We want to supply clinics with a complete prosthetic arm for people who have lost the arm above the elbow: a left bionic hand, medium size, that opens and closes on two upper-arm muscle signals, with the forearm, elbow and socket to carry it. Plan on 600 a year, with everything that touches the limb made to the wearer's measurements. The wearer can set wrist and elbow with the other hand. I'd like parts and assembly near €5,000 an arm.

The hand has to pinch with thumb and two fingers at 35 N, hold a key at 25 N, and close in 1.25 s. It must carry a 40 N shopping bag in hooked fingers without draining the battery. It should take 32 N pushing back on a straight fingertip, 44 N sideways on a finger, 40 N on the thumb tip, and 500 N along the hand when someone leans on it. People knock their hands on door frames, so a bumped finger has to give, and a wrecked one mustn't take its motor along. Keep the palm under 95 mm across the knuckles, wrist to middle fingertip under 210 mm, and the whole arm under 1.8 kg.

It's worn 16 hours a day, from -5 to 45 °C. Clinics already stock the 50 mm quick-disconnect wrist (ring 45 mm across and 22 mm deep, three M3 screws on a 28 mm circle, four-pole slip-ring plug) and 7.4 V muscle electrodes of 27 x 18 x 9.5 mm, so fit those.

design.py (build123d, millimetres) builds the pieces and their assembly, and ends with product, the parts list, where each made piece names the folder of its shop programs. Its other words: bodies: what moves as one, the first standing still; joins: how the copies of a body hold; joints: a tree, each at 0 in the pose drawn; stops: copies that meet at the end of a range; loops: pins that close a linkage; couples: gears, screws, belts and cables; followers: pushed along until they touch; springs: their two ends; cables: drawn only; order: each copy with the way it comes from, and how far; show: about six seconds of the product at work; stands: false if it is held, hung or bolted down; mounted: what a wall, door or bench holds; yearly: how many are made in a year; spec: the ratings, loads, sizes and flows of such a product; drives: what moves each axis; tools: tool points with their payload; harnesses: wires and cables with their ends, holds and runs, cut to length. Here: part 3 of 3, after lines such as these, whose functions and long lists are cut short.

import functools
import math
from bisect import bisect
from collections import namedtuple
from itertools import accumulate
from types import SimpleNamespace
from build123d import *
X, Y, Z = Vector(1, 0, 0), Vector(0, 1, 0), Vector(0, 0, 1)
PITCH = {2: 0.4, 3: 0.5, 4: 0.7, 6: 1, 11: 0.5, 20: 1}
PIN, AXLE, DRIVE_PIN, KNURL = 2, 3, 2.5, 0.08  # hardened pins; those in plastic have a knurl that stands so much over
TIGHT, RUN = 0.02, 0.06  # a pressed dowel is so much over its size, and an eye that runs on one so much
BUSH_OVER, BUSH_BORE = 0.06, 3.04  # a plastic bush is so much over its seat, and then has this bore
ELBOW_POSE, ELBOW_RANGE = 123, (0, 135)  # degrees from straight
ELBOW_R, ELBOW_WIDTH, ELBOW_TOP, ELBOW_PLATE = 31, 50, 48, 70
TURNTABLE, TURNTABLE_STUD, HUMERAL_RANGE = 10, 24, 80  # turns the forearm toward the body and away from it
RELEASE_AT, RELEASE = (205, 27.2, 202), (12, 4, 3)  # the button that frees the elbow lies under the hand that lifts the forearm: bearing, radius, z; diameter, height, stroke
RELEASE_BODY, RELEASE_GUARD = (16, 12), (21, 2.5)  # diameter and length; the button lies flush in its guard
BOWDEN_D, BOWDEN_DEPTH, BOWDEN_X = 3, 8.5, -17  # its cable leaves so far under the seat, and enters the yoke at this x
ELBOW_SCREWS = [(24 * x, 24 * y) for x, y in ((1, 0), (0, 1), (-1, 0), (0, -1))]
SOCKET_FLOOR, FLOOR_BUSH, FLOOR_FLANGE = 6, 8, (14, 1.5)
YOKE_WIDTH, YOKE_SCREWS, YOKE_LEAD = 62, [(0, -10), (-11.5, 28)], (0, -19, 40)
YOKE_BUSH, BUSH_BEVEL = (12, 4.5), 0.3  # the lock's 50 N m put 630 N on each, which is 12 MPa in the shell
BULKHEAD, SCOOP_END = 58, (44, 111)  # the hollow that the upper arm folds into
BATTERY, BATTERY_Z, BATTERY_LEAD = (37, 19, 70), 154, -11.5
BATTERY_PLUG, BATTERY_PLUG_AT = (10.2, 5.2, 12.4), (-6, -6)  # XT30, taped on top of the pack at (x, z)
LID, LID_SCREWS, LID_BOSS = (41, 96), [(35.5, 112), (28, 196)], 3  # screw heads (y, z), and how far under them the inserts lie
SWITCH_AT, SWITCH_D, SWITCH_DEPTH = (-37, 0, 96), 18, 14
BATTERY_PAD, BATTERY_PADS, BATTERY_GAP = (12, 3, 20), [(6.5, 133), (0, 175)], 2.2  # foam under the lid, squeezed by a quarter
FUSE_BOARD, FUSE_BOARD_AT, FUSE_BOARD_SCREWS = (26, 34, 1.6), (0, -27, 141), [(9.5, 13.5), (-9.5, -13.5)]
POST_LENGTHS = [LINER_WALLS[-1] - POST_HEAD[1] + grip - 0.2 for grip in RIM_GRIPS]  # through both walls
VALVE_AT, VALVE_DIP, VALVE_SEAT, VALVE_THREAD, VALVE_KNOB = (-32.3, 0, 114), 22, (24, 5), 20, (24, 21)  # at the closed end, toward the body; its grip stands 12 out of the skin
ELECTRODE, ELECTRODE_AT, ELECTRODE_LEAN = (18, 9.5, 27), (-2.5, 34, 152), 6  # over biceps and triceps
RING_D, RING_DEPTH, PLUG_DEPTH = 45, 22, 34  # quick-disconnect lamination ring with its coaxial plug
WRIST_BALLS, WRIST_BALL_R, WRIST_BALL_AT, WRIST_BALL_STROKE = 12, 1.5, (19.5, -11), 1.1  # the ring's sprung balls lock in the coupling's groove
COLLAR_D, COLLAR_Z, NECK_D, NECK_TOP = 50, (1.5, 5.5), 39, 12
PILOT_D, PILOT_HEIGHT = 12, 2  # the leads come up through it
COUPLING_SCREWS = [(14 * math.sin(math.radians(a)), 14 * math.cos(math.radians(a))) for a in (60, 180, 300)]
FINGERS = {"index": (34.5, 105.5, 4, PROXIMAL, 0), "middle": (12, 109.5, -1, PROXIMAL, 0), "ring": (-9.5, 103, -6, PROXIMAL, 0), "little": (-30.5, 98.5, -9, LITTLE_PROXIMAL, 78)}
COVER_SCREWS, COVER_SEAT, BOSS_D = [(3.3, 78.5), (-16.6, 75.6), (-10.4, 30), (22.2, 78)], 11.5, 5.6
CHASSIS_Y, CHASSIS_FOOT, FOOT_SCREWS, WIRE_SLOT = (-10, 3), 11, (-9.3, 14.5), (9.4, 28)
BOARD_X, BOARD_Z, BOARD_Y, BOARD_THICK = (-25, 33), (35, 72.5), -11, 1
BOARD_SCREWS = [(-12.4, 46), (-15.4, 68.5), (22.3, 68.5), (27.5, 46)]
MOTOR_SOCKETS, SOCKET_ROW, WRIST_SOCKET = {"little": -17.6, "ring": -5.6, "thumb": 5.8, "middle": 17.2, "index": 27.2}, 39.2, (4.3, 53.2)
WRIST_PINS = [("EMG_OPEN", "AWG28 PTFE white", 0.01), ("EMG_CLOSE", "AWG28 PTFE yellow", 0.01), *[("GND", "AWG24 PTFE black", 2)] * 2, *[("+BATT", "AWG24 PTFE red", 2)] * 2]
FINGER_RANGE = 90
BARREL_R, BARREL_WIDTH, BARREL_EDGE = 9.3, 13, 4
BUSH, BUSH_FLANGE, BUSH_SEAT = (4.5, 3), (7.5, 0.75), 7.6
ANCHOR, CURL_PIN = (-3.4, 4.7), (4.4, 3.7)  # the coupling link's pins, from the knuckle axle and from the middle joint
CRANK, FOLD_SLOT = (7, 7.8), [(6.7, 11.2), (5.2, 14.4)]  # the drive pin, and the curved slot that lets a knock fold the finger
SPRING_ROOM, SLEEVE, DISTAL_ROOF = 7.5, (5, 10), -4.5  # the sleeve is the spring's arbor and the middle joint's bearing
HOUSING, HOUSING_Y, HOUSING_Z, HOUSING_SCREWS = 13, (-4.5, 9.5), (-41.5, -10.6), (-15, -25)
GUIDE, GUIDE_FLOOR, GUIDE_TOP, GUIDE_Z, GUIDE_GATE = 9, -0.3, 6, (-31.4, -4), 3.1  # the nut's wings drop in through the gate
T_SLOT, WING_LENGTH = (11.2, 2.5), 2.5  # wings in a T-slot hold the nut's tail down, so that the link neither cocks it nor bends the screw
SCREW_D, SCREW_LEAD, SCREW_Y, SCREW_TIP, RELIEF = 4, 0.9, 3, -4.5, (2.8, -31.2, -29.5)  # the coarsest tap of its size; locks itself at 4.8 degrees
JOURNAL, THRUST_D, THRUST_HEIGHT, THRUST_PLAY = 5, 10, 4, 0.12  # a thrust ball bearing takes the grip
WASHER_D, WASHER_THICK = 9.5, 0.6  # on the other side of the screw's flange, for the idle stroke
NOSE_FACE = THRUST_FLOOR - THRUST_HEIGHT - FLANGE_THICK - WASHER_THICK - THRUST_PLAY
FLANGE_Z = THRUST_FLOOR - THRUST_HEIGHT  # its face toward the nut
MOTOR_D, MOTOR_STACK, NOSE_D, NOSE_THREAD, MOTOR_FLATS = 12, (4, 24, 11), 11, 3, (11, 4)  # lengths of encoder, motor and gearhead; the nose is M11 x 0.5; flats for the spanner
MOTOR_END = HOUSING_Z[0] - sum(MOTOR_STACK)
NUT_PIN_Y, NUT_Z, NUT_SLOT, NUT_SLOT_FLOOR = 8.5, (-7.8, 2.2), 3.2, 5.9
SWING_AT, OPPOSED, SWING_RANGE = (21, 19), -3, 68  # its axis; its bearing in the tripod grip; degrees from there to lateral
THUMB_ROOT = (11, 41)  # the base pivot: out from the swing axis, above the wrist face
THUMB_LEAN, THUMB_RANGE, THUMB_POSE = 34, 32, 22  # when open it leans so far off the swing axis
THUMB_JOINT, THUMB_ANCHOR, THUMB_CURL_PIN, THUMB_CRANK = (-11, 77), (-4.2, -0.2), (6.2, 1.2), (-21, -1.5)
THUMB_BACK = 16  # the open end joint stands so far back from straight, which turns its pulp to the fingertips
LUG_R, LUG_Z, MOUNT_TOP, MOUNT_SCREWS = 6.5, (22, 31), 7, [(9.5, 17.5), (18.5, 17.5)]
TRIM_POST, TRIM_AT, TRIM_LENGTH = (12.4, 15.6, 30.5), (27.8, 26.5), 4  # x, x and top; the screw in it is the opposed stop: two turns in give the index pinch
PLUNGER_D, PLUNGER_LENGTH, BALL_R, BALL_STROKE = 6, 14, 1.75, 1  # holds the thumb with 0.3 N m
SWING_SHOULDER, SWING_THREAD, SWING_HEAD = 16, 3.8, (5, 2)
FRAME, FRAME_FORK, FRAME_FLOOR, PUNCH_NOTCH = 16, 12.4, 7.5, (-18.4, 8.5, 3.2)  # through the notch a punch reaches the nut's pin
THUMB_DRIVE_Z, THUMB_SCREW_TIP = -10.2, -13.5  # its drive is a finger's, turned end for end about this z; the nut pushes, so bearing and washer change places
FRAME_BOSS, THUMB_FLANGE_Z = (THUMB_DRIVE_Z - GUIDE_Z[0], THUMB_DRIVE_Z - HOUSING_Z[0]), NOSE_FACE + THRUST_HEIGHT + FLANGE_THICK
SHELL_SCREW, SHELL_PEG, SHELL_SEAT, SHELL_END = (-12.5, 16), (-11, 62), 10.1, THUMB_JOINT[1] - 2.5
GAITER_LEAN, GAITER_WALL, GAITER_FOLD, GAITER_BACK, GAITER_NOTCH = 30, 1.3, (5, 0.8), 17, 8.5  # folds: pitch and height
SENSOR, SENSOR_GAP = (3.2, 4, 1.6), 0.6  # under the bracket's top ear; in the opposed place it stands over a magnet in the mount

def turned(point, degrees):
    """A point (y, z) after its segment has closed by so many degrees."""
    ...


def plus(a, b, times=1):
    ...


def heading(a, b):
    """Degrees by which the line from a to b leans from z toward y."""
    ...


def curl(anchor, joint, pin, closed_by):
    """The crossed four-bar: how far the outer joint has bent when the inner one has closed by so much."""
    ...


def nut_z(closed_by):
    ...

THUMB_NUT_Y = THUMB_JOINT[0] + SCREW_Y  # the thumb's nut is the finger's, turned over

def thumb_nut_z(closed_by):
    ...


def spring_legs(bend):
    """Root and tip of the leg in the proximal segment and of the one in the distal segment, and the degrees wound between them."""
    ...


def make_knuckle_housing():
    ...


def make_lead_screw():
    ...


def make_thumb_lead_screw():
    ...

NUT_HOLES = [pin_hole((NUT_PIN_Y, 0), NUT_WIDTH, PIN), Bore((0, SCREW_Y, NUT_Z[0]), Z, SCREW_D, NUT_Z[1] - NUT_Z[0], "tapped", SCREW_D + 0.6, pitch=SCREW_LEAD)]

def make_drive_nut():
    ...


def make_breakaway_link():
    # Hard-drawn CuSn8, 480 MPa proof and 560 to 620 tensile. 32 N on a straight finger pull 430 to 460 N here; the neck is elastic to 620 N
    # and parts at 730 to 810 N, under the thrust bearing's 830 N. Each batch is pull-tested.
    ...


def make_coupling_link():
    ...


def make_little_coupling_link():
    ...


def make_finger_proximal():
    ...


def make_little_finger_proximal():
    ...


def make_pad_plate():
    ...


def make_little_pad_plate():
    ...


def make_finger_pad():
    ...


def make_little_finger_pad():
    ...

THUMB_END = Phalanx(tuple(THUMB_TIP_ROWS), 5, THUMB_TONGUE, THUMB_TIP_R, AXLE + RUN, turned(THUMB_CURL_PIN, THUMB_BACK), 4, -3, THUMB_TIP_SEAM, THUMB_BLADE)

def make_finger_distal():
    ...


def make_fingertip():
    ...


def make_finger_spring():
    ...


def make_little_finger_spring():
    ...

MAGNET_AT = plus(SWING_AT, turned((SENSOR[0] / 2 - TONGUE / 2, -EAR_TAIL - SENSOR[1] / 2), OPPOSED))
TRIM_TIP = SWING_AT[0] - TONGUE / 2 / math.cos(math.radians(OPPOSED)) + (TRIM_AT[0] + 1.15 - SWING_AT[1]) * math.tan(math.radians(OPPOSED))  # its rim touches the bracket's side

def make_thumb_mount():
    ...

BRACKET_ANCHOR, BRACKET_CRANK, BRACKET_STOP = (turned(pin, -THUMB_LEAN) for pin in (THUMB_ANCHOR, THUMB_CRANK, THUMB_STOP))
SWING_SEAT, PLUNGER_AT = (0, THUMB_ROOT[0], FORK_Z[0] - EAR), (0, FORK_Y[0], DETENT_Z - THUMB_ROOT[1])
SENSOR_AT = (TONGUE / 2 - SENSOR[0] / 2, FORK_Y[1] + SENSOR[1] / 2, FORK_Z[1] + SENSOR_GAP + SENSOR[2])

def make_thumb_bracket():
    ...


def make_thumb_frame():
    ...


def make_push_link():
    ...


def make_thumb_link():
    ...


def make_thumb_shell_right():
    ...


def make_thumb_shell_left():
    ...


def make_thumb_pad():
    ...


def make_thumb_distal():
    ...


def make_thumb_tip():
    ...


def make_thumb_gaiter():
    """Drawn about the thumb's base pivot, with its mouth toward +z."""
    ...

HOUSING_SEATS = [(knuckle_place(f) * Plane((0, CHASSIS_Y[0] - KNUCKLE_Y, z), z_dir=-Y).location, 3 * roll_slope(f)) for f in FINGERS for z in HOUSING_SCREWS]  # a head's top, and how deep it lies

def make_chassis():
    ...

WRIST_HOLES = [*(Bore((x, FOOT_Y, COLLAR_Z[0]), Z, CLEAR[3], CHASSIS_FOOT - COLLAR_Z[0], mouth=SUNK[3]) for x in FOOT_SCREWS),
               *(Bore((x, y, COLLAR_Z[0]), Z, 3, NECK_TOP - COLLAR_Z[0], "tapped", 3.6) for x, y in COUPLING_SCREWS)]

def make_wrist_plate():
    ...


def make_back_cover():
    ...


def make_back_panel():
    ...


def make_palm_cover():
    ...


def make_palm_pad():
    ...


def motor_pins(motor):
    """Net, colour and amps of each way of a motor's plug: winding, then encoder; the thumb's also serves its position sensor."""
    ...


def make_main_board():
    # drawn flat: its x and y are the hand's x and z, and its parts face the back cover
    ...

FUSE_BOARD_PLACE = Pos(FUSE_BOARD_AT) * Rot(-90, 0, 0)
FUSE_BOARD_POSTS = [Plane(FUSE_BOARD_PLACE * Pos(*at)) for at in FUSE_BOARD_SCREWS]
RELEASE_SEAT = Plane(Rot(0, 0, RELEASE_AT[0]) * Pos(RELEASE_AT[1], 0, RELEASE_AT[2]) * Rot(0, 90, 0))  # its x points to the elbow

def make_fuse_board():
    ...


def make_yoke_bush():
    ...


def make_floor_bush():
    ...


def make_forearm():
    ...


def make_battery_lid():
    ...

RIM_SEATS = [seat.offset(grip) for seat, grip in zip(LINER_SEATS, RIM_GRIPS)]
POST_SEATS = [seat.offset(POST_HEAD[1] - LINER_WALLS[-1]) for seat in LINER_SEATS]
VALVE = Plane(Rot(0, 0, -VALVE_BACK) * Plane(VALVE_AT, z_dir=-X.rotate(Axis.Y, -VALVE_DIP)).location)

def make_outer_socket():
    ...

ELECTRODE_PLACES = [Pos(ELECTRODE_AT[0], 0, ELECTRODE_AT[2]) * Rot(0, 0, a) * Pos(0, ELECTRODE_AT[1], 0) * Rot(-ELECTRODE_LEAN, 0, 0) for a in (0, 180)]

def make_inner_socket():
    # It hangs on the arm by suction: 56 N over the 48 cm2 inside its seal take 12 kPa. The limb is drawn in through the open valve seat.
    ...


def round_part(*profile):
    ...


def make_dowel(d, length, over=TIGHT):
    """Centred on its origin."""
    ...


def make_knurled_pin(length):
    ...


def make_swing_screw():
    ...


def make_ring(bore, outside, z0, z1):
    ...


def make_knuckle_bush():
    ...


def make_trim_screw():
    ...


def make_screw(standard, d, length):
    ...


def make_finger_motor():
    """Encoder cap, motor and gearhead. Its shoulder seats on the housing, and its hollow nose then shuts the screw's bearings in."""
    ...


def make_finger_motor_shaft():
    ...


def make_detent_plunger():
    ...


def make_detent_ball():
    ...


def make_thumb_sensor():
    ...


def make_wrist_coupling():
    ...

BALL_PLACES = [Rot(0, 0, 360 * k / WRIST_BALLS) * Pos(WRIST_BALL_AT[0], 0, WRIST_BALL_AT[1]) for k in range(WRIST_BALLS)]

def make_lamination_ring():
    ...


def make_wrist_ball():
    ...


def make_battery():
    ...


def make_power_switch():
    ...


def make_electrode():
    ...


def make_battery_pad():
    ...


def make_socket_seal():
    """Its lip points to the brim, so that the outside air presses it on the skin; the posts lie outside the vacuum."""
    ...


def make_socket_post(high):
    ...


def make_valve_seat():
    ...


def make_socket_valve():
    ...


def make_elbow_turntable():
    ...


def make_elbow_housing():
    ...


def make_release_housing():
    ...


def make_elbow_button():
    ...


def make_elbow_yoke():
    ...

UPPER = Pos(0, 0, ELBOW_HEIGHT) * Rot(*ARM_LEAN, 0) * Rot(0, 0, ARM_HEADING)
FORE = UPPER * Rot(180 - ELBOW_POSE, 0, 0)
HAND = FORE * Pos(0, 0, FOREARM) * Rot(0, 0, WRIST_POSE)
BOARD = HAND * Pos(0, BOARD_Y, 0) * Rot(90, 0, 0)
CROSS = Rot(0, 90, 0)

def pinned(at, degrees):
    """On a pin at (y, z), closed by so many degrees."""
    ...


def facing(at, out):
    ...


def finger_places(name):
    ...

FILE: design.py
def thumb_places():
    base = HAND * Pos(*SWING_AT) * Rot(0, 0, 180 - OPPOSED) * Pos(0, -THUMB_ROOT[0], THUMB_ROOT[1])
    near, bend = base * pinned((0, 0), THUMB_POSE - THUMB_LEAN), curl(THUMB_ANCHOR, THUMB_JOINT, THUMB_CURL_PIN, THUMB_POSE)
    nut_pin, anchor = (THUMB_NUT_Y - NUT_PIN_Y, thumb_nut_z(THUMB_POSE)), turned(THUMB_ANCHOR, -THUMB_POSE)
    return SimpleNamespace(base=base, near=near, far=near * pinned(THUMB_JOINT, bend - THUMB_BACK), screw=near * Pos(0, THUMB_JOINT[0], THUMB_DRIVE_Z) * Rot(0, 180, 0), gaiter=base * Rot(GAITER_LEAN, 0, 0),
                           nut=near * Pos(0, THUMB_NUT_Y, nut_pin[1]) * Rot(0, 0, 180), pull=near * pinned(nut_pin, heading(nut_pin, turned(THUMB_CRANK, -THUMB_POSE))),
                           link=near * pinned(anchor, heading(anchor, plus(THUMB_JOINT, turned(THUMB_CURL_PIN, bend)))))


fingers, thumb = [finger_places(name) for name in FINGERS], thumb_places()
long_fingers, little = fingers[:3], fingers[3]
FLOOR_SEATS = [UPPER * Pos(*at, ELBOW_TOP + SOCKET_FLOOR + FLOOR_FLANGE[1]) for at in ELBOW_SCREWS]
YOKE_SEATS = [FORE * facing((s * YOKE_WIDTH / 2, *at), X * s) for s in (1, -1) for at in YOKE_SCREWS]

if __name__ == "__main__":
    housing, screw, nut, breakaway_link, link = make_knuckle_housing(), make_lead_screw(), make_drive_nut(), make_breakaway_link(), make_coupling_link()
    near, far, tip, pad, plate, spring = make_finger_proximal(), make_finger_distal(), make_fingertip(), make_finger_pad(), make_pad_plate(), make_finger_spring()
    motor, shaft, electrode, wrist_ball = make_finger_motor(), make_finger_motor_shaft(), make_electrode(), make_wrist_ball()
    knuckle_bush, thrust_bearing, thrust_washer = make_knuckle_bush(), make_ring(JOURNAL + 0.02, THRUST_D, 0, THRUST_HEIGHT), make_ring(JOURNAL + 0.1, WASHER_D, 0, WASHER_THICK)
    joint_sleeve = make_ring(BUSH_BORE, SLEEVE[0] + BUSH_OVER, -SLEEVE[1] / 2, SLEEVE[1] / 2)
    short_pin, nut_pin, link_pin = make_dowel(PIN, 6), make_dowel(PIN, 8), make_knurled_pin(10)
    drive_pin, axle, joint_pin, thumb_pin = make_dowel(DRIVE_PIN, 14), make_dowel(AXLE, BARREL_WIDTH, 0), make_dowel(AXLE, 14, 0), make_dowel(AXLE, FRAME)
    housing_screw, shell_screw, wrist_screw, mount_screw = (make_screw("ISO10642", *size) for size in ((2, 6), (2, 5), (3, 16), (3, 10)))
    board_screw, cover_screw, arm_screw, long_arm_screw = make_screw("ISO7045", 2, 4), make_screw("ISO4762", 2, 25), make_screw("ISO10642", 4, 10), make_screw("ISO7380", 4, 16)
    cover_insert, lid_insert, floor_bush, yoke_bush, battery_pad = make_ring(2, 3, -3, 0), make_ring(3, 4, -5, 0), make_floor_bush(), make_yoke_bush(), make_battery_pad()
    assembly = Compound(children=[
        UPPER * make_outer_socket(),  # Outer socket-1
        UPPER * make_inner_socket(),  # Inner socket-1
        *[UPPER * place * electrode for place in ELECTRODE_PLACES],  # Electrode
        UPPER * make_socket_seal(),  # Socket seal-1
        UPPER * POST_SEATS[0].location * make_socket_post(POST_LENGTHS[0]),  # Socket post-1
        UPPER * POST_SEATS[1].location * make_socket_post(POST_LENGTHS[1]),  # Long socket post-1
        UPPER * VALVE.location * make_valve_seat(),  # Valve seat-1
        UPPER * VALVE.location * make_socket_valve(),  # Socket valve-1
        UPPER * make_elbow_turntable(),  # Elbow turntable-1
        UPPER * make_elbow_housing(),  # Elbow housing-1
        FORE * make_elbow_yoke(),  # Elbow yoke-1
        FORE * RELEASE_SEAT.location * make_release_housing(),  # Release housing-1
        FORE * RELEASE_SEAT.offset(RELEASE_GUARD[1]).location * make_elbow_button(),  # Elbow button-1
        *[place * Rot(180, 0, 0) * floor_bush for place in FLOOR_SEATS],  # Floor bush
        *[place * long_arm_screw for place in FLOOR_SEATS],  # Long arm screw
        *[place * yoke_bush for place in YOKE_SEATS],  # Yoke bush
        *[place * Pos(0, 0, YOKE_BUSH[1]) * arm_screw for place in YOKE_SEATS],  # Arm screw
        UPPER * RIM_SEATS[0].location * make_screw("ISO7380", 4, 4),  # Rim screw-1
        UPPER * RIM_SEATS[1].location * make_screw("ISO7380", 4, 10),  # Long rim screw-1
        FORE * make_forearm(),  # Forearm-1
        FORE * Pos(0, 0, BATTERY_Z) * make_battery(),  # Battery-1
        *[FORE * Pos(x, BATTERY[1] + BATTERY_GAP, z) * battery_pad for x, z in BATTERY_PADS],  # Battery pad
        FORE * FUSE_BOARD_PLACE * make_fuse_board(),  # Fuse board-1
        *[FORE * seat.location * cover_insert for seat in FUSE_BOARD_POSTS],  # Forearm insert
        *[FORE * seat.offset(FUSE_BOARD[2]).location * board_screw for seat in FUSE_BOARD_POSTS],  # Forearm board screw
        FORE * make_battery_lid(),  # Battery lid-1
        *[FORE * facing((0, y - LID_BOSS, z), Y) * lid_insert for y, z in LID_SCREWS],  # Lid insert
        FORE * facing(SWITCH_AT, -X) * make_power_switch(),  # Power switch-1
        HAND * make_lamination_ring(),  # Lamination ring-1
        *[HAND * place * wrist_ball for place in BALL_PLACES],  # Wrist ball
        HAND * make_wrist_coupling(),  # Wrist coupling-1
        HAND * make_wrist_plate(),  # Wrist plate-1
        *[HAND * facing(hole.at, -hole.way) * wrist_screw for hole in WRIST_HOLES[:2]],  # Wrist screw
        *[HAND * facing((*at, COLLAR_Z[0] - 4), -Z) * mount_screw for at in COUPLING_SCREWS],  # Coupling screw
        HAND * make_chassis(),  # Chassis-1
        BOARD * make_main_board(),  # Main board-1
        *[BOARD * Pos(*at, BOARD_THICK) * board_screw for at in BOARD_SCREWS],  # Board screw
        HAND * make_back_cover(),  # Back cover-1
        HAND * make_back_panel(),  # Back panel-1
        *[HAND * facing((x, CHASSIS_Y[0], z), Y) * cover_insert for x, z in COVER_SCREWS],  # Cover insert
        HAND * make_palm_cover(),  # Palm cover-1
        HAND * make_palm_pad(),  # Palm pad-1
        *[HAND * facing((x, COVER_SEAT, z), Y) * cover_screw for x, z in COVER_SCREWS],  # Cover screw

        *[f.base * housing for f in fingers],  # Knuckle housing
        *[HAND * seat * housing_screw for seat, _ in HOUSING_SEATS],  # Housing screw
        *[f.screw * motor for f in (*fingers, thumb)],  # Finger motor
        *[f.screw * shaft for f in (*fingers, thumb)],  # Finger motor shaft
        *[f.screw * screw for f in fingers],  # Lead screw
        thumb.screw * make_thumb_lead_screw(),  # Thumb lead screw-1
        *[f.screw * Pos(0, 0, FLANGE_Z) * thrust_bearing for f in fingers],  # Thrust bearing
        thumb.screw * Pos(0, 0, NOSE_FACE) * thrust_bearing,  # Thrust bearing-5
        *[f.screw * Pos(0, 0, NOSE_FACE + THRUST_PLAY) * thrust_washer for f in fingers],  # Thrust washer
        thumb.screw * Pos(0, 0, THUMB_FLANGE_Z) * thrust_washer,  # Thrust washer-5
        *[f.nut * nut for f in (*fingers, thumb)],  # Drive nut
        *[f.pull * breakaway_link for f in fingers],  # Breakaway link
        thumb.pull * make_push_link(),  # Push link-1
        *[f.pull * CROSS * nut_pin for f in (*fingers, thumb)],  # Nut pin
        *[f.near * Pos(0, *CRANK) * CROSS * drive_pin for f in fingers],  # Drive pin
        *[f.base * facing((s * BUSH_SEAT / 2, 0, 0), X * s) * knuckle_bush for f in fingers for s in (1, -1)],  # Knuckle bush
        *[f.near * CROSS * axle for f in fingers],  # Knuckle axle
        *[f.near * near for f in long_fingers],  # Finger proximal
        little.near * make_little_finger_proximal(),  # Little finger proximal-1
        *[f.near * pad for f in long_fingers],  # Finger pad
        little.near * make_little_finger_pad(),  # Little finger pad-1
        *[f.near * plate for f in long_fingers],  # Pad plate
        little.near * make_little_pad_plate(),  # Little pad plate-1
        *[f.link * link for f in long_fingers],  # Coupling link
        little.link * make_little_coupling_link(),  # Little coupling link-1
        *[f.link * CROSS * short_pin for f in fingers],  # Anchor pin
        *[f.near * Pos(0, 0, f.length) * spring for f in long_fingers],  # Finger spring
        little.near * Pos(0, 0, little.length) * make_little_finger_spring(),  # Little finger spring-1
        *[f.far * CROSS * joint_pin for f in fingers],  # Joint pin
        *[f.far * CROSS * joint_sleeve for f in fingers],  # Joint sleeve
        *[f.far * far for f in fingers],  # Finger distal
        *[f.far * Pos(0, *CURL_PIN) * CROSS * link_pin for f in fingers],  # Link pin
        *[f.far * tip for f in fingers],  # Fingertip
        HAND * make_thumb_mount(),  # Thumb mount-1
        *[HAND * facing((x, MOUNT_TOP, z), Y) * mount_screw for x, z in MOUNT_SCREWS],  # Mount screw
        *[FORE * facing((0, y, z), Y) * mount_screw for y, z in LID_SCREWS],  # Lid screw
        HAND * facing((TRIM_TIP - TRIM_LENGTH, *TRIM_AT), -X) * make_trim_screw(),  # Trim screw-1
        thumb.base * Pos(SENSOR_AT) * make_thumb_sensor(),  # Thumb sensor-1
        thumb.base * make_thumb_bracket(),  # Thumb bracket-1
        thumb.base * facing(SWING_SEAT, -Z) * make_swing_screw(),  # Swing screw-1
        thumb.base * facing(PLUNGER_AT, Y) * make_detent_plunger(),  # Detent plunger-1
        thumb.base * facing(PLUNGER_AT, Y) * make_detent_ball(),  # Detent ball-1
        HAND * facing((*MAGNET_AT, LUG_Z[1]), -Z) * round_part((0, 0), (1, 0, 0.15), (1, 2, 0.15), (0, 2)),  # Magnet-1
        thumb.gaiter * make_thumb_gaiter(),  # Thumb gaiter-1
        thumb.base * Pos(0, *BRACKET_CRANK) * CROSS * make_dowel(DRIVE_PIN, 8),  # Thumb drive pin-1
        thumb.base * Pos(0, *BRACKET_STOP) * CROSS * thumb_pin,  # Thumb stop pin-1
        thumb.near * CROSS * thumb_pin,  # Thumb axle-1
        thumb.near * make_thumb_frame(),  # Thumb frame-1
        thumb.link * make_thumb_link(),  # Thumb link-1
        thumb.link * CROSS * nut_pin,  # Thumb anchor pin-1
        thumb.far * Pos(0, *THUMB_END.pin) * CROSS * link_pin,  # Thumb link pin-1
        thumb.far * CROSS * thumb_pin,  # Thumb joint pin-1
        thumb.far * make_thumb_distal(),  # Thumb distal-1
        thumb.far * make_thumb_tip(),  # Thumb tip-1
        thumb.near * make_thumb_shell_right(),  # Thumb shell right-1
        thumb.near * make_thumb_shell_left(),  # Thumb shell left-1
        thumb.near * make_thumb_pad(),  # Thumb pad-1
        *[thumb.near * facing((s * SHELL_SEAT, *SHELL_SCREW), X * s) * shell_screw for s in (1, -1)],  # Shell screw
    ])


# ---------------------------------------------------------------- The product
def spot(place, *point):
    return list((place * Pos(*point)).position)


def way(place, direction):
    return list((place * Pos(Vector(direction).normalized())).position - place.position)


def copies(piece, *numbers):
    return [f"{piece}-{n}" for n in numbers]


def hinge(name, on, place, at=(0, 0, 0), axis=-X, moves=None, **more):
    return {"name": name, "type": "hinge", "on": on, "moves": moves or name, "at": spot(place, *at), "axis": way(place, axis), **more}


def slide(name, on, place, at, axis, travel):
    return {"name": name, "type": "slide", "on": on, "moves": name, "at": spot(place, *at), "axis": way(place, axis), "range": travel}


def loop(a, b, place, at):
    return {"between": [a, b], "at": spot(place, 0, *at), "axis": way(place, X)}


def put(what, place=None, direction=Z, travel=25):
    return {"put": [what] if isinstance(what, str) else what, **({} if place is None else {"from": way(place, direction), "travel": travel})}


def thread(d, start, end, male=False, pitch=0):
    return {"male": male, "d": d, "pitch": pitch or PITCH[d], "from": list(start), "to": list(end)}


def tapped(holes):
    return [thread(h.d, h.at, plus(h.at, h.way, h.depth), pitch=h.pitch) for h in holes if h.kind == "tapped"]


def finger_unit(n, f):
    """Bodies, joints and steps of one finger with its drive."""
    c = SimpleNamespace(**{piece.lower().replace(" ", "_"): f"{piece}-{n}" for piece in PIECES})
    if f is little:
        c.finger_proximal, c.finger_pad, c.pad_plate = "Little finger proximal-1", "Little finger pad-1", "Little pad plate-1"
        c.coupling_link, c.finger_spring = "Little coupling link-1", "Little finger spring-1"
    near, far, link, nut, pull, screw = (f"{f.name} {part}" for part in ("proximal", "distal", "coupling link", "nut", "drive link", "screw"))
    bushes = copies("Knuckle bush", 2 * n - 1, 2 * n)
    legs, joint = spring_legs(f.bend)[0], f.near * Pos(0, 0, f.length)
    to_gate = nut_z(f.pose) + NUT_Z[0] - GUIDE_Z[0] - (GUIDE_GATE - WING_LENGTH) / 2
    return SimpleNamespace(
        bodies=[(near, [c.finger_proximal, c.finger_pad, c.pad_plate, c.knuckle_axle, c.joint_pin, c.finger_spring]), (far, [c.finger_distal, c.fingertip, c.link_pin, c.joint_sleeve]),
                (link, [c.coupling_link]), (nut, [c.drive_nut, c.nut_pin]), (pull, [c.breakaway_link, c.drive_pin]), (screw, [c.lead_screw, c.finger_motor_shaft, c.thrust_washer])],
        joins=[[c.knuckle_axle, c.finger_proximal, "press"], [c.joint_pin, c.finger_proximal, "press"], [c.link_pin, c.finger_distal, "press"], [c.nut_pin, c.drive_nut, "press"],
               [c.drive_pin, c.breakaway_link, "press"], *([part, c.knuckle_housing, "press"] for part in (c.anchor_pin, *bushes)), [c.joint_sleeve, c.finger_distal, "press"],
               [c.finger_pad, c.pad_plate, "glue"], [c.pad_plate, c.finger_proximal, "glue"], [c.fingertip, c.finger_distal, "glue"]],
        joints=[hinge(f.name, "hand", f.base, moves=near, range=[-f.pose, FINGER_RANGE - f.pose]), hinge(far, near, f.far), hinge(link, "hand", f.link),
                slide(nut, "hand", f.nut, (0, SCREW_Y, 0), Z, [nut_z(a) - nut_z(f.pose) for a in (FINGER_RANGE, 0)]), hinge(pull, nut, f.pull),
                hinge(screw, "hand", f.screw, (0, 0, FLANGE_Z), Z)],
        # the drive pin is no fixed pivot: spring and grip keep it in the end of its slot, and a knock folds the finger up to 43 degrees off it
        loops=[loop(link, far, f.far, CURL_PIN), loop(pull, near, f.near, CRANK)],
        couples=[{"follows": screw, "drive": nut, "ratio": -360 / SCREW_LEAD, "between": [c.lead_screw, c.drive_nut]}],
        springs=[{"copy": c.finger_spring, "from": [near, spot(joint, *legs[0][1])], "to": [far, spot(joint, *legs[1][1])]}],
        drives=[{"joint": f.name, "by": [c.finger_motor, c.finger_motor_shaft], "rated": 1.35, "peak": 1.85, "speed": 82}],  # at mid stroke; the screw then holds without current
        order=[{"group": nut, "steps": [put(c.drive_nut), put(c.breakaway_link, f.base, Y), put(c.nut_pin, f.base, X)]},
               {"group": screw, "steps": [put(c.lead_screw), put(c.thrust_bearing, f.base, Z, 35), put(c.thrust_washer, f.base, -Z)]},
               {"group": f"{f.name} pad", "steps": [put(c.pad_plate), put(c.finger_pad, f.near, Y)]},
               {"group": far, "steps": [put(c.finger_distal), put(c.fingertip, f.far, Z), put(c.finger_spring, f.far, -Z), put(c.joint_sleeve, f.far, X),
                                        put(c.coupling_link, f.far, Y), put(c.link_pin, f.far, X)]},
               {"group": f"{f.name} finger", "steps": [  # each pin is pressed until the ram's shoulder lands on the piece
                   put(c.knuckle_housing), put(bushes[0], f.base, X), put(bushes[1], f.base, -X),
                   {"put": ["@" + nut], "path": [[to_gate * v for v in way(f.base, -Z)], [25 * v for v in way(f.base, Y)]]}, put("@" + screw, f.base, -Z, 45),
                   put([c.finger_motor, c.finger_motor_shaft], f.base, -Z), put("@" + far, f.base, Z), put(c.anchor_pin, f.base, X), put(c.finger_proximal, f.near, -Y, 30),
                   put([c.knuckle_axle, c.joint_pin, c.drive_pin], f.base, X), put(f"@{f.name} pad", f.near, Y, 45)]},
               put(f"@{f.name} finger", f.base, Z, 80), put(copies("Housing screw", 2 * n - 1, 2 * n), f.base, -Y)])


MATT, RUBBER, ANODISED = "#232326 plastic", "#1d1d1f rubber", "#18181a anodised aluminium"
MADE = {
    "Chassis": ("aluminium 6061-T6", ANODISED), "Wrist plate": ("aluminium 6061-T6", ANODISED), "Knuckle housing": ("aluminium 7075-T6", ANODISED),
    "Thumb mount": ("stainless steel 420", "stainless steel"), "Thumb bracket": ("aluminium 7075-T6", ANODISED), "Thumb frame": ("aluminium 7075-T6", ANODISED),
    **dict.fromkeys(("Lead screw", "Thumb lead screw"), ("stainless steel 420", "stainless steel")),
    "Drive nut": ("phosphor bronze", "bronze"), "Breakaway link": ("phosphor bronze", "bronze"), "Push link": ("brass C360", "brass"),
    **dict.fromkeys(("Coupling link", "Little coupling link", "Thumb link", "Pad plate", "Little pad plate"), ("stainless spring steel 301", "stainless steel")),
    "Finger proximal": ("stainless steel 316", "#232326 paint"), "Little finger proximal": ("stainless steel 316", "#232326 paint"),
    "Finger spring": ("spring steel", "zinc steel"), "Little finger spring": ("spring steel", "zinc steel"),
    "Finger distal": ("PA6-GF30", MATT), "Thumb distal": ("PA6-GF30", MATT), "Thumb shell right": ("PC-ABS", MATT), "Thumb shell left": ("PC-ABS", MATT),
    "Back cover": ("PC-ABS", MATT), "Palm cover": ("PC-ABS", MATT), "Back panel": ("rubber NBR", "#28282a rubber"), "Palm pad": ("rubber NBR", RUBBER),
    "Fingertip": ("rubber NBR", RUBBER), "Thumb tip": ("rubber NBR", RUBBER), "Finger pad": ("rubber NBR", RUBBER), "Little finger pad": ("rubber NBR", RUBBER), "Thumb pad": ("rubber NBR", RUBBER),
    "Thumb gaiter": ("rubber NBR", RUBBER), "Main board": ("FR4", "green plastic"), "Fuse board": ("FR4", "green plastic"), **dict.fromkeys(("Yoke bush", "Floor bush"), ("aluminium 6061-T6", ANODISED)),
    "Forearm": ("PA12", "#2b2a2c plastic"), "Battery lid": ("PA12", "#2b2a2c plastic"),
    "Outer socket": ("PA12", "#1b1917 paint"), "Inner socket": ("PA12", "#cfc6c2 paint")}
# 4.7 mN m at 1.43 A x 24 x 0.85 on a lead of 0.9 pull 180 N (27%: friction 0.15 in thread and guide). That is 1.85 N m at mid stroke and about 1.35 at its ends,
# 40 N in a tripod grip, and 90 degrees in 1.1 s; the thumb gives 3.3 N m, and 29 N in a key grip. Screws, guides and thrust bearings are packed with PTFE grease, NLGI 2.
GEAR_MOTOR = "gear motor 12 x 39: coreless DC motor 12 x 24 with encoder and planetary gearhead 24:1, nose M11 x 0.5, 7.4 V, 900 rpm, 0.096 N m at 1.43 A in short runs"
WRIST = "quick-disconnect prosthetic wrist 50 mm with ball detents and four-pole coaxial slip ring"
ELBOW = "passive prosthetic elbow with stepless brake, 50 N m, that a Bowden cable releases, friction turntable, and built-in electrode leads"
REMOTE_RELEASE = "sprung push button release with guard and Bowden cable 3 x 165, panel mount 16 mm"
SUCTION_VALVE = "screw-in suction valve for prosthetic sockets, M20 x 1, with seat, seal, one-way flap, release button and a fluted grip 24 x 21"
PLUNGER = "ball plunger M6 x 14, slot, steel, heavy spring, 28 to 40 N"
DOWELS = {"Anchor pin": (PIN, 6), "Nut pin": (PIN, 8), "Thumb anchor pin": (PIN, 8), "Drive pin": (DRIVE_PIN, 14),
          "Thumb drive pin": (DRIVE_PIN, 8), **dict.fromkeys(("Thumb axle", "Thumb stop pin", "Thumb joint pin"), (AXLE, FRAME))}
# Threads in metal (screws, motor noses, plunger) go in with medium thread lock; the trim screw and those that pass through plastic have a nylon patch instead.
STANDARD = {"Trim screw": "ISO4026 M3x4", "Housing screw": "ISO10642 M2x6", "Shell screw": "ISO10642 M2x5", "Wrist screw": "ISO10642 M3x16",
            "Coupling screw": "ISO10642 M3x10", "Mount screw": "ISO10642 M3x10", "Lid screw": "ISO10642 M3x10", "Board screw": "ISO7045 M2x4", "Cover screw": "ISO4762 M2x25", "Arm screw": "ISO10642 M4x10",
            "Long arm screw": "ISO7380 M4x16", "Cover insert": "INSERT M2x3", "Lid insert": "INSERT M3x5", "Forearm insert": "INSERT M2x3", "Forearm board screw": "ISO7045 M2x4", "Magnet": "MAGNET 2x2"}
PIECES = {
    **{name: {"folder": name.lower().replace(" ", "_"), "material": material, "finish": finish} for name, (material, finish) in MADE.items()},
    **{name: {"bought": size} for name, size in STANDARD.items()},
    **{name: {"bought": f"hardened oversize dowel pin {d + TIGHT:g} x {length}, ground, stainless steel", "material": "hardened steel", "finish": "stainless steel",
              "grams": round(0.0061 * d * d * length, 2)} for name, (d, length) in DOWELS.items()},
    **{name: {"bought": "hardened pin 2 x 10, knurled at one end, stainless steel", "material": "hardened steel", "finish": "stainless steel", "grams": 0.24} for name in ("Link pin", "Thumb link pin")},
    **{name: {"bought": f"hardened dowel pin 3 m6 x {length}, stainless steel", "material": "hardened steel", "finish": "stainless steel", "grams": round(0.055 * length, 2)}
       for name, length in (("Knuckle axle", BARREL_WIDTH), ("Joint pin", 14))},
    "Knuckle bush": {"bought": "flanged plain bush 3 x 4.5 x 3, flange 7.5 x 0.75, fibre-filled PA with solid lubricant, 80 MPa", "material": "PA6-GF30", "finish": "dark grey plastic", "grams": 0.07},
    "Joint sleeve": {"bought": "plain bush 3 x 5 x 10, fibre-filled PA with solid lubricant, 80 MPa", "material": "PA6-GF30", "finish": "dark grey plastic", "grams": 0.18},
    "Thrust bearing": {"bought": "grooved thrust ball bearing F5-10M, 5 x 10 x 4, 950 N dynamic, 830 N static", "material": "hardened steel", "finish": "hardened steel", "grams": 1.3},
    "Thrust washer": {"bought": "plain thrust washer 5 x 9.5 x 0.6, fibre-filled PA with solid lubricant, 80 MPa", "material": "PA6-GF30", "finish": "dark grey plastic", "grams": 0.04},
    "Swing screw": {"bought": "precision shoulder screw 3 x 16, M2, hardened stainless steel 416", "material": "hardened steel", "finish": "stainless steel", "grams": 1.2,
                    "threads": [thread(2, (0, 0, -SWING_SHOULDER), (0, 0, -SWING_SHOULDER - SWING_THREAD), True)]},
    "Rim screw": {"bought": "ISO7380 M4x4", "finish": "stainless steel"},
    "Long rim screw": {"bought": "ISO7380 M4x10", "finish": "stainless steel"},
    **{name: {"bought": f"sleeve nut M4 x {long:g} with closed flat head 10 x 0.8, stainless steel 316", "material": "stainless steel", "finish": "stainless steel", "grams": round(0.4 + 0.06 * long, 1),
              "threads": [thread(4, (0, 0, long), (0, 0, -0.5))]} for name, long in zip(("Socket post", "Long socket post"), POST_LENGTHS)},
    "Socket seal": {"bought": "lip seal ring for suction sockets, girth 250, 12 wide, skin-grade silicone", "material": "silicone", "finish": "grey rubber", "grams": 5.5},
    "Valve seat": {"bought": SUCTION_VALVE, "material": "plastic", "finish": "black plastic", "grams": 1.8, "threads": [thread(VALVE_THREAD, (0, 0, 1), (0, 0, -VALVE_SEAT[1]))]},
    "Socket valve": {"bought": SUCTION_VALVE, "material": "plastic", "finish": "black plastic", "grams": 11, "threads": [thread(VALVE_THREAD, (0, 0, 1), (0, 0, 0.5 - VALVE_SEAT[1]), True)]},
    "Battery pad": {"bought": "self-adhesive foam pad 20 x 12 x 3", "material": "foam", "finish": "black rubber", "grams": 0.1},
    "Finger motor": {"bought": GEAR_MOTOR, "material": "steel", "finish": "nickel", "grams": 21,
                     "threads": [thread(NOSE_D, (0, 0, HOUSING_Z[0]), (0, 0, HOUSING_Z[0] + NOSE_THREAD - 0.4), True)]},
    "Finger motor shaft": {"bought": GEAR_MOTOR, "material": "hardened steel", "finish": "steel", "grams": 0.5},
    "Detent plunger": {"bought": PLUNGER, "material": "mild steel", "finish": "blackened steel", "grams": 2.1, "threads": [thread(PLUNGER_D, (0, 0, -PLUNGER_LENGTH), (0, 0, 0), True)]},
    "Detent ball": {"bought": PLUNGER, "material": "hardened steel", "finish": "hardened steel", "grams": 0.18},
    "Thumb sensor": {"bought": "Hall switch, 3.3 V, open drain, flat TO-92 with leads", "material": "plastic", "finish": "black plastic", "grams": 0.2},
    "Wrist coupling": {"bought": WRIST, "material": "steel", "finish": "blackened steel", "grams": 55},
    "Lamination ring": {"bought": WRIST, "material": "aluminium", "finish": ANODISED, "grams": 45},
    "Wrist ball": {"bought": WRIST, "material": "hardened steel", "finish": "hardened steel", "grams": 0.11},
    "Elbow turntable": {"bought": ELBOW, "material": "aluminium", "finish": MATT, "grams": 50, "threads": [thread(4, (*at, ELBOW_TOP), (*at, ELBOW_TOP - 9)) for at in ELBOW_SCREWS]},
    "Elbow housing": {"bought": ELBOW, "material": "aluminium", "finish": MATT, "grams": 170},
    "Release housing": {"bought": REMOTE_RELEASE, "material": "aluminium", "finish": ANODISED, "grams": 8},
    "Elbow button": {"bought": REMOTE_RELEASE, "material": "aluminium", "finish": ANODISED, "grams": 1.2},
    "Elbow yoke": {"bought": ELBOW, "material": "aluminium", "finish": ANODISED, "grams": 60,
                   "threads": [thread(4, (s * YOKE_WIDTH / 2, *at), (s * (YOKE_WIDTH / 2 - 5.9), *at)) for s in (1, -1) for at in YOKE_SCREWS]},
    "Battery": {"bought": "two-cell lithium polymer pack 7.4 V 2.35 Ah with protection board and thermistor", "material": "plastic", "finish": "blue plastic", "grams": 95},
    "Power switch": {"bought": "charging socket with power switch, 12 V 5 A, panel mount 18 mm", "material": "plastic", "finish": "black plastic", "grams": 8},
    "Electrode": {"bought": "myoelectric electrode 27 x 18 x 9.5, 90 to 330 Hz, 7.4 V", "material": "plastic", "finish": "grey plastic", "grams": 4.5}}
PIECES["Lead screw"]["threads"] = [thread(SCREW_D, (0, 0, RELIEF[2]), (0, 0, SCREW_TIP), True, SCREW_LEAD)]
PIECES["Thumb lead screw"]["threads"] = [thread(SCREW_D, (0, 0, RELIEF[2]), (0, 0, THUMB_SCREW_TIP), True, SCREW_LEAD)]
PIECES["Drive nut"]["threads"] = tapped(NUT_HOLES)

units = [finger_unit(n, f) for n, f in enumerate(fingers, 1)]
of_fingers = {key: [item for unit in units for item in getattr(unit, key)] for key in vars(units[0])}
FOUR, EIGHT, BALLS = range(1, 5), range(1, 9), copies("Wrist ball", *range(1, WRIST_BALLS + 1))
POSTS = ["Socket post-1", "Long socket post-1"]

THUMB_STEPS = [
    {"group": "thumb nut", "steps": [put("Drive nut-5"), put("Push link-1", thumb.nut, Y), put("Nut pin-5", thumb.nut, X)]},
    {"group": "thumb screw", "steps": [put("Thumb lead screw-1"), put("Thrust washer-5", thumb.screw, Z), put("Thrust bearing-5", thumb.screw, -Z)]},
    {"group": "thumb frame", "steps": [put("Thumb frame-1"), put("@thumb nut", thumb.near, -Z), put("@thumb screw", thumb.near, Z, 80),
                                       put(["Finger motor-5", "Finger motor shaft-5"], thumb.near, Z, 65)]},  # screwed in by its flats, with its leads trailing along the axis
    {"group": "thumb end", "steps": [put("Thumb distal-1"), put("Thumb tip-1", thumb.far, Z)]},
    {"group": "thumb", "steps": [
        put("Thumb bracket-1"), put("Thumb sensor-1", thumb.base, Y), put(["Detent plunger-1", "Detent ball-1"], thumb.base, Y, 35), put("Thumb link-1", thumb.near, Z),
        put(["Thumb anchor pin-1", "Thumb stop pin-1"], thumb.base, X), put("@thumb frame", thumb.near, (0, -1, 0.4), 35), put(["Thumb axle-1", "Thumb drive pin-1"], thumb.near, X),
        put("@thumb end", thumb.far, (0, -1, 2)), put(["Thumb joint pin-1", "Thumb link pin-1"], thumb.near, X),
        put("Thumb shell right-1", thumb.near, X), put("Shell screw-1", thumb.near, X), put("Thumb shell left-1", thumb.near, -X), put("Shell screw-2", thumb.near, -X),
        put("Thumb pad-1", thumb.near, Y, 10), put("Thumb gaiter-1", thumb.gaiter, -Z, 55)]},
    put("@thumb", HAND, Y), put("Swing screw-1", HAND, -Z, 35), put("Trim screw-1", HAND, -X)]
HAND_STEPS = [
    put("Chassis-1"), put("Thumb mount-1", HAND, Y), put(copies("Mount screw", 1, 2), HAND, Y), put("Magnet-1", HAND, Z, 10),
    {"group": "palm cover", "steps": [put("Palm cover-1"), put("Palm pad-1", HAND, Y)]}, put("@palm cover", HAND, Y, 35),
    *of_fingers["order"], put("Main board-1", HAND, -Y), put(copies("Board screw", *FOUR), HAND, -Y), *THUMB_STEPS,
    put("Wrist plate-1", HAND, -Z), put(copies("Wrist screw", 1, 2), HAND, -Z), put("Wrist coupling-1", HAND, -Z), put(copies("Coupling screw", 1, 2, 3), HAND, -Z, 35),
    {"group": "back cover", "steps": [put("Back cover-1"), put(copies("Cover insert", *FOUR), HAND, Y), put("Back panel-1", HAND, -Y)]},
    put("@back cover", HAND, -Y, 35), put(copies("Cover screw", *FOUR), HAND, Y, 30)]  # the fourth with the thumb swung to its lateral place
ARM_STEPS = [
    put(["Elbow turntable-1", "Elbow housing-1", "Elbow yoke-1"]), put("Forearm-1", FORE, (0, -1, 1), 90),
    *(put(copies(piece, *pair), FORE, side) for pair, side in (((1, 2), X), ((3, 4), -X)) for piece in ("Yoke bush", "Arm screw")),
    put(copies("Lid insert", 1, 2), FORE, Y), *(put(what, FORE, Y, 70) for what in (copies("Forearm insert", 1, 2), "Fuse board-1", copies("Forearm board screw", 1, 2))),
    put(["Release housing-1", "Elbow button-1"], FORE * RELEASE_SEAT.location),  # its cable is hooked in through the open wrist end
    put("Power switch-1", FORE, -X), put(["Lamination ring-1", *BALLS], FORE, Z, 45),
    {"group": "hand", "steps": HAND_STEPS},
    {**put("@hand", FORE, Z), "aside": {ball: [WRIST_BALL_STROKE * v for v in way(HAND * place, X)] for ball, place in zip(BALLS, BALL_PLACES)}}, put("Battery-1", FORE, Y, 45),
    {"group": "lid", "steps": [put("Battery lid-1"), put(copies("Battery pad", 1, 2), FORE, -Y)]}, put("@lid", FORE, Y), put(copies("Lid screw", 1, 2), FORE, Y),
    put("Outer socket-1", UPPER, Z, 12), *(put(copies(piece, *FOUR), UPPER, Z, 260) for piece in ("Floor bush", "Long arm screw")),
    {"group": "inner socket", "steps": [put("Inner socket-1"), put("Socket seal-1", UPPER, Z, 110),
                                        *(put(f"Electrode-{n}", UPPER * place, Y) for n, place in enumerate(ELECTRODE_PLACES, 1)), put("Valve seat-1", UPPER * VALVE.location)]},
    put("@inner socket", UPPER, Z, 215), *(put(nut, UPPER * seat.location, -Z, 15) for nut, seat in zip(POSTS, POST_SEATS)),
    *(put(screw, UPPER * seat.location) for screw, seat in zip(("Rim screw-1", "Long rim screw-1"), RIM_SEATS)), put("Socket valve-1", UPPER * VALVE.location)]


def wire_end(on, by, place, at, out, row, **more):
    return {"on": on, "by": by, "at": spot(place, *at), "out": way(place, out), "row": way(place, row), **more}


def tied(to, place, at, along=Z):
    return {"tie": to, "at": spot(place, *at), "along": way(place, along)}


def held(by, place, at, **more):
    return {"by": by, "at": spot(place, *at), "along": way(place, Z), **more}


def led(place, *points):
    return [spot(place, *point) for point in points]


def board_end(name):
    return {"board": "Main board-1", "ref": f"J{[*MOTOR_SOCKETS, 'wrist'].index(name) + 1}", "keyed": "the sockets lie in the order of the motors, and each lead bears its socket's number"}


def motor_wires(name):
    return [[net, f"motor.{k}" if k <= 6 else f"sensor.{k - 6}", f"board.{k}", f"AWG{30 if amps == 1 else 32} silicone {colour}", amps]
            for k, (net, colour, amps) in enumerate(motor_pins(name), 1)]


def electrode_wires(n, a, b, first=0):
    """Supply, signal and ground of an electrode; at end b they start after this pin."""
    return [[net, f"{a}.{k}", f"{b}.{first + k}", f"AWG30 silicone {colour}", 0.01] for k, (net, colour) in enumerate(zip(electrode_nets(n), ("red", "white", "black")), 1)]


def electrode_nets(n):
    return "+EMG", WRIST_PINS[n - 1][0], "GND"


def fuse_end(ref):
    return {"board": "Fuse board-1", "ref": ref}


# Supply rails
#   +BATT 7.4 V, 4 A: Battery (own protection board) - F1 of the Fuse board, 5 A - Power switch, which stops all drives - the wrist's slip ring - J6
#   +EMG 7.4 V, 0.02 A: +BATT behind F2 of the Fuse board, 0.125 A, to both electrodes
#   VM 7.4 V: +BATT behind the hand's own fuse F1, 5 A, to the bridges; each limits its motor to 1.43 A, for 0.3 s at the end of a grip, and the controller keeps their sum under 4 A
#   +3V3, 0.1 A: regulator U1, to controller, radio, encoders and thumb sensor
# Motors with their encoders: little J1 and ring J2 on bridge U2, thumb J3 on U3, middle J4 and index J5 on U4, each by its own lead. The screws lock, so there are no brakes.
# Thumb sensor: in the thumb lead, J3.7 to 9. Electrodes: socket cable - elbow - elbow lead - Fuse board - forearm loom - slip ring - wrist lead, J6.1 and 2. Program button: SW1 on the board.
FINGER_LEADS = {"index": (25, (28.5, -6.5, 22.5)), "middle": (24, (14, -7, 25.5)), "ring": (27, (-2.6, -7, 21)), "little": (29, (-18, -6, 17))}  # free length, and the lowest point of the bow
MUSCLES = ((1, 1), (2, -1))  # electrode, and its side
SERVICE_LOOP = [(-4, 13, 64), *((*turned((0, 29 - 2 * k), 60 * k), 71 - 1.5 * k) for k in range(5, 0, -1)), (4, 32, 80), (0, 38, 112)]  # under the cradle; lets the inner socket lift until the electrodes' plugs show
SWITCH_PINS = [("GND", "black", 1), ("+BATT", "red", 4), ("+FUSED", "orange", 4)]
DOTS = "labels: one dot opens, two dots close"
HARNESSES = [
    *({"name": f"{f.name.title()} lead", "after": "Board screw-4",
       "ends": {"motor": wire_end(f"Finger motor-{n}", "lead", f.screw, (0, 0, MOTOR_END), -Z, X, pitch=0.8), "board": board_end(f.name)},
       "runs": [["motor", FINGER_LEADS[f.name][0], spot(HAND, *FINGER_LEADS[f.name][1]), "board"]], "wires": motor_wires(f.name)} for n, f in enumerate(fingers, 1)),
    {"name": "Thumb lead", "after": "Thumb link pin-1",  # part of the thumb, laid before the shells close; its one plug passes the palm cover's window and the chassis
     "ends": {"motor": wire_end("Finger motor-5", "lead", thumb.screw, (0, 0, MOTOR_END), -Z, X, pitch=0.8),
              "sensor": wire_end("Thumb sensor-1", "lead", thumb.base, plus(SENSOR_AT, (SENSOR[0] / 2, 0, -SENSOR[2] / 2)), X, Y, pitch=1.27),
              "board": {**board_end("thumb"), "after": "Swing screw-1"}},
     "holds": {"can": held("tape", thumb.near, (5.1, -5.8, 62), on="Finger motor-5"), "frame": held("Thumb shell right-1", thumb.near, (7.4, -3.42, 24), after="Shell screw-1"),
               "foot": {**tied("Thumb mount-1", HAND, (5, 12.5, 24), Y), "after": "Swing screw-1"}},
     "runs": [["motor", 19, spot(thumb.near, 4, -7, 71.5), "can", 39, "frame"],
              ["frame", 75, spot(thumb.near, 4, -0.8, 8.5), *led(HAND, (18, 25, 46.5), (*SWING_AT, 43.5), (13, 12, 41), (7, 16, 35), (5, 20, 28)), "foot"],
              {"via": ["foot", 40, *led(HAND, (2.6, 3, 20), (2.4, -10, 21.5)), "board"], "cover": "sleeve"},  # through the chassis
              ["sensor", 34, *led(HAND, (10, 15, 33), (5.5, 19, 28)), "foot"]], "wires": motor_wires("thumb")},
    {"name": "Wrist lead", "after": "Coupling screw-3",
     "ends": {"wrist": wire_end("Wrist coupling-1", "lead", HAND, (0, -1.5, COLLAR_Z[0] + PILOT_HEIGHT), Z, X, pitch=1.1), "board": board_end("wrist")},
     "runs": [["wrist", 55, *led(HAND, (-0.8, -7, 16), (-0.5, -16, 25), (3.5, -18, 38)), "board"]],
     "wires": [[net, f"wrist.{k}", f"board.{k}", size, amps] for k, (net, size, amps) in enumerate(WRIST_PINS, 1)]},
    {"name": "Battery lead", "after": "Power switch-1",
     "ends": {"battery": wire_end("Battery-1", "XT30", FORE, (BATTERY_PLUG_AT[0], BATTERY[1] + BATTERY_PLUG[1] / 2 + 0.1, BATTERY_Z + BATTERY_PLUG_AT[1]), -Z, X, after="Battery-1"),
              "board": fuse_end("J1")},
     "runs": [["battery", 100, *led(FORE, (BATTERY_LEAD, 20, 116), (-6, 4, 104), (4, -7, 118)), "board"]],
     "wires": [["+PACK", "battery.1", "board.1", "AWG22 silicone red", 4], ["GND", "battery.2", "board.2", "AWG22 silicone black", 4]]},
    {"name": "Switch lead", "after": "Power switch-1",
     "ends": {"switch": wire_end("Power switch-1", "lead", FORE, plus(SWITCH_AT, (SWITCH_DEPTH, 0, 0)), X, Y, pitch=2), "board": fuse_end("J2")},
     "runs": [["switch", 60, *led(FORE, (-12, -6, 102), (-7, -7, 120)), "board"]],
     "wires": [[net, f"switch.{k}", f"board.{k}", f"AWG22 silicone {colour}", amps] for k, (net, colour, amps) in enumerate(SWITCH_PINS, 1)]},
    {"name": "Elbow lead", "after": "Power switch-1",
     "ends": {**{f"elbow{n}": wire_end("Elbow yoke-1", "JST ZH 3", FORE, plus(YOKE_LEAD, (3.6 * s, 0, 0)), Z, X, keyed=DOTS) for n, s in MUSCLES}, "board": fuse_end("J4")},
     "runs": [{"via": [f"elbow{n}", 95, *led(FORE, (3 * s, -19, 66), (3 * s - 3, -16, 112)), "board"], "cover": "twisted"} for n, s in MUSCLES],
     "wires": [wire for n, _ in MUSCLES for wire in electrode_wires(n, f"elbow{n}", "board", 6 - 3 * n)]},
    {"name": "Forearm loom", "after": "Power switch-1",  # long enough to be plugged into the ring before that is bonded in
     "ends": {"board": fuse_end("J3"), "wrist": wire_end("Lamination ring-1", "XT30", HAND, (0, 3, -PLUG_DEPTH), -Z, X),
              **{f"signal{n}": wire_end("Lamination ring-1", "JST ZH 3", HAND, (4 * s, -6, -PLUG_DEPTH), -Z, X, keyed=DOTS) for n, s in MUSCLES}},
     "holds": {"fork": {"at": spot(FORE, 0, -9, 182), "along": way(FORE, Z)}},
     "runs": [{"via": ["board", 115, *led(FORE, (14, -8, 166), (4, -20, 178), (-12, -17, 166), (-10, -8, 156)), "fork"], "cover": "twisted"}, ["fork", 29, "wrist"], *(["fork", 35, f"signal{n}"] for n, _ in MUSCLES)],
     "wires": [["+BATT", "board.1", "wrist.1", "AWG22 silicone red", 4], ["GND", "board.2", "wrist.2", "AWG22 silicone black", 4],
               *([electrode_nets(n)[1], f"board.{2 + n}", f"signal{n}.2", "AWG28 silicone white", 0.01] for n, _ in MUSCLES)]},
    *({"name": f"Socket cable {n}", "after": "Long arm screw-4",
       "ends": {"elbow": wire_end("Elbow turntable-1", "lead", UPPER, (0, 5 * s, ELBOW_TOP + 4), Z, X, pitch=0.8),
                "electrode": wire_end(f"Electrode-{n}", "JST ZH 3", UPPER * ELECTRODE_PLACES[n - 1], (0, ELECTRODE[1] - 1.9, -ELECTRODE[2] / 2), -Z, X, keyed=DOTS)},
       "runs": [{"via": ["elbow", 250, *led(UPPER, *((s * x, s * y, z) for x, y, z in SERVICE_LOOP)), "electrode"], "cover": "bonded"}],
       "wires": electrode_wires(n, "elbow", "electrode")} for n, s in MUSCLES)]

BOWDEN_WAY = [(RELEASE_SEAT.from_local_coords((RELEASE_BODY[0] / 2 - 4, 0, -BOWDEN_DEPTH)), -Z), ((-19, -10, 160), (0, -0.1, -1)), ((BOWDEN_X, YOKE_LEAD[1], BULKHEAD + 15), -Z),
              ((BOWDEN_X, YOKE_LEAD[1], YOKE_LEAD[2] - 4), -Z)]
TRIPOD, KEY_GRIP = (39.8, 41, 90, 90, 22), (40, 90, 90, 90, 29.7)  # the pads touch


def grip(*closed_by):
    """Index to little finger, then the thumb: degrees from open."""
    return {name: angle - pose for name, angle, pose in zip((*FINGERS, "thumb"), closed_by, (*(f.pose for f in fingers), THUMB_POSE))}


product = {
    "name": "Myoelectric prosthetic hand on an above-elbow arm",
    "yearly": 600,  # hands of this size and side
    "pieces": PIECES,
    "stands": False,
    "mounted": ["Inner socket-1"],  # on the wearer's upper arm

    "bodies": {
        "upper arm": ["Outer socket-1", "Inner socket-1", "Elbow turntable-1"],
        "elbow housing": ["Elbow housing-1"],
        "forearm": ["Forearm-1", "Elbow yoke-1", "Battery-1", "Battery lid-1", "Power switch-1", "Release housing-1", "Lamination ring-1", *BALLS, "Fuse board-1", *copies("Arm screw", *FOUR), *copies("Yoke bush", *FOUR),
                    *(copy for piece in ("Lid screw", "Lid insert", "Battery pad", "Forearm insert", "Forearm board screw") for copy in copies(piece, 1, 2))],
        "elbow release": ["Elbow button-1"],
        "hand": ["Chassis-1", "Wrist coupling-1", "Wrist plate-1", "Main board-1", "Back cover-1", "Back panel-1", "Palm cover-1", "Palm pad-1", "Thumb mount-1", "Trim screw-1", "Magnet-1",
                 *(copy for piece in ("Knuckle housing", "Finger motor", "Thrust bearing", "Anchor pin", "Board screw", "Cover screw", "Cover insert") for copy in copies(piece, *FOUR)),
                 *(copy for piece in ("Knuckle bush", "Housing screw") for copy in copies(piece, *EIGHT)),
                 *copies("Wrist screw", 1, 2), *copies("Coupling screw", 1, 2, 3), *copies("Mount screw", 1, 2)],
        **dict(of_fingers["bodies"]),
        "thumb bracket": ["Thumb bracket-1", "Swing screw-1", "Detent plunger-1", "Thumb sensor-1", "Thumb gaiter-1", "Thumb anchor pin-1", "Thumb stop pin-1"],
        "detent": ["Detent ball-1"],
        "thumb proximal": ["Thumb frame-1", "Finger motor-5", "Thrust bearing-5", "Thumb shell right-1", "Thumb shell left-1", "Thumb pad-1", "Thumb axle-1", "Thumb joint pin-1", *copies("Shell screw", 1, 2)],
        "thumb distal": ["Thumb distal-1", "Thumb tip-1", "Thumb link pin-1"],
        "thumb coupling link": ["Thumb link-1"],
        "thumb nut": ["Drive nut-5", "Nut pin-5"],
        "thumb drive link": ["Push link-1", "Thumb drive pin-1"],
        "thumb screw": ["Thumb lead screw-1", "Finger motor shaft-5", "Thrust washer-5"]},
    "joins": [
        *of_fingers["joins"],
        *([pin, "Thumb bracket-1", "press"] for pin in ("Thumb anchor pin-1", "Thumb stop pin-1")),
        *(["Thumb pad-1", f"Thumb shell {side}-1", "glue"] for side in ("right", "left")),  # to change the push link, the gaiter rolls back and the shells open on the pad like a book
        *([pin, "Thumb frame-1", "press"] for pin in ("Thumb axle-1", "Thumb joint pin-1")),
        ["Thumb link pin-1", "Thumb distal-1", "press"], ["Nut pin-5", "Drive nut-5", "press"], ["Thumb drive pin-1", "Push link-1", "press"],
        ["Thumb tip-1", "Thumb distal-1", "glue"], ["Thumb gaiter-1", "Thumb bracket-1", "glue"], ["Magnet-1", "Thumb mount-1", "glue"], ["Thumb sensor-1", "Thumb bracket-1", "glue"],
        ["Back panel-1", "Back cover-1", "glue"], ["Palm pad-1", "Palm cover-1", "glue"], ["Lamination ring-1", "Forearm-1", "glue"], ["Power switch-1", "Forearm-1", "glue"],
        ["Release housing-1", "Forearm-1", "glue"],
        *([copy, "Battery lid-1", "glue"] for copy in copies("Battery pad", 1, 2)), *([copy, "Forearm-1", "glue"] for copy in copies("Yoke bush", *FOUR)),
        *([copy, "Inner socket-1", "glue"] for copy in ("Valve seat-1", *copies("Electrode", 1, 2), *POSTS)),  # bedded airtight in silicone
        ["Socket seal-1", "Inner socket-1", "snap"],  # springs out into its groove, and comes out for washing
        # the knurled inserts are melted in
        *([copy, "Back cover-1", "press"] for copy in copies("Cover insert", *FOUR)),
        *([copy, "Forearm-1", "press"] for piece in ("Lid insert", "Forearm insert") for copy in copies(piece, 1, 2))],
    "joints": [
        hinge("humeral rotation", "upper arm", UPPER, (0, 0, ELBOW_TOP - TURNTABLE / 2), Z, "elbow housing", range=[-HUMERAL_RANGE, HUMERAL_RANGE], holds_by=["Elbow turntable-1", "Elbow housing-1"]),
        hinge("elbow", "elbow housing", FORE, moves="forearm", range=[a - ELBOW_POSE for a in ELBOW_RANGE], after={"elbow release": RELEASE[2]}, holds_by=["Elbow housing-1", "Elbow yoke-1"]),
        slide("elbow release", "forearm", FORE * RELEASE_SEAT.location, (0, 0, 0), -Z, [0, RELEASE[2]]),
        # past its last detent the wrist also lets the hand go
        hinge("wrist", "forearm", HAND, (0, 0, -11), Z, "hand", holds_by=["Lamination ring-1", "Wrist coupling-1"]),
        *of_fingers["joints"],
        hinge("thumb swing", "hand", HAND, (*SWING_AT, sum(LUG_Z) / 2), -Z, "thumb bracket", range=[0, SWING_RANGE], holds_by=["Detent ball-1", "Thumb mount-1"]),
        slide("detent", "thumb bracket", thumb.base, PLUNGER_AT, -Y, [0, BALL_STROKE]),
        hinge("thumb", "thumb bracket", thumb.near, moves="thumb proximal", range=[-THUMB_POSE, THUMB_RANGE - THUMB_POSE]),
        hinge("thumb distal", "thumb proximal", thumb.far),
        hinge("thumb coupling link", "thumb bracket", thumb.link),
        slide("thumb nut", "thumb proximal", thumb.nut, (0, SCREW_Y, 0), Z, [thumb_nut_z(a) - thumb_nut_z(THUMB_POSE) for a in (THUMB_RANGE, 0)]),
        hinge("thumb drive link", "thumb nut", thumb.pull),
        hinge("thumb screw", "thumb proximal", thumb.screw, (0, 0, THUMB_FLANGE_Z), -Z)],
    "stops": [*({"joint": "thumb swing", "at": a, "between": ["Thumb bracket-1", stop]} for a, stop in ((0, "Trim screw-1"), (SWING_RANGE, "Thumb mount-1"))),
              {"joint": "thumb", "at": -THUMB_POSE, "between": ["Thumb frame-1", "Thumb stop pin-1"]}],
    "followers": [{"joint": "detent", "between": ["Detent ball-1", "Thumb mount-1"], "toward": -1}],
    "loops": [*of_fingers["loops"], loop("thumb coupling link", "thumb distal", thumb.far, THUMB_END.pin), loop("thumb drive link", "thumb bracket", thumb.base, BRACKET_CRANK)],
    "couples": [*of_fingers["couples"], {"follows": "thumb screw", "drive": "thumb nut", "ratio": -360 / SCREW_LEAD, "between": ["Thumb lead screw-1", "Drive nut-5"]}],
    "springs": of_fingers["springs"],
    "drives": [*of_fingers["drives"], {"joint": "thumb", "by": ["Finger motor-5", "Finger motor shaft-5"], "rated": 2.3, "peak": 3.3, "speed": 41}],
    "tools": [{"on": "Palm pad-1", "at": spot(HAND, 4, 16, 65), "payload_kg": 4.1}],  # the carrying limit of 40 N
    "cables": [{"d": BOWDEN_D, "finish": "black plastic", "through": [["forearm", spot(FORE, *at), way(FORE, along)] for at, along in BOWDEN_WAY]}],
    "harnesses": HARNESSES,
    "order": ARM_STEPS,
    "show": [
        {"move": {**grip(0, 0, 0, 0, 0), "elbow release": RELEASE[2]}, "seconds": 1},
        {"move": {"humeral rotation": -25, "elbow": -30, "wrist": -110}, "seconds": 1.2},
        {"move": {**grip(*TRIPOD), "elbow release": 0}, "seconds": 1.1},
        {"move": grip(0, 0, 0, 0, 0), "seconds": 1.1},
        {"move": {"thumb swing": SWING_RANGE}, "seconds": 0.5},
        {"move": {**grip(*KEY_GRIP), "elbow release": RELEASE[2]}, "seconds": 1.1},
        {"move": {"humeral rotation": 15, "elbow": 10, "wrist": -50}, "seconds": 1}],
    "spec": {
        "grams": 616 + 900,
        "volts": 7.4, "run_hours": 16, "celsius": [-5, 45],
        "loads": [{"on": "Fingertip-2", "newtons": 32, "way": way(HAND, -Y)}, {"on": "Finger proximal-1", "newtons": 44, "way": way(HAND, X)},
                  {"on": "Thumb tip-1", "newtons": 40, "way": way(thumb.far, -Y)}, {"on": "Chassis-1", "newtons": 500, "way": way(HAND, -Z)}]},
}
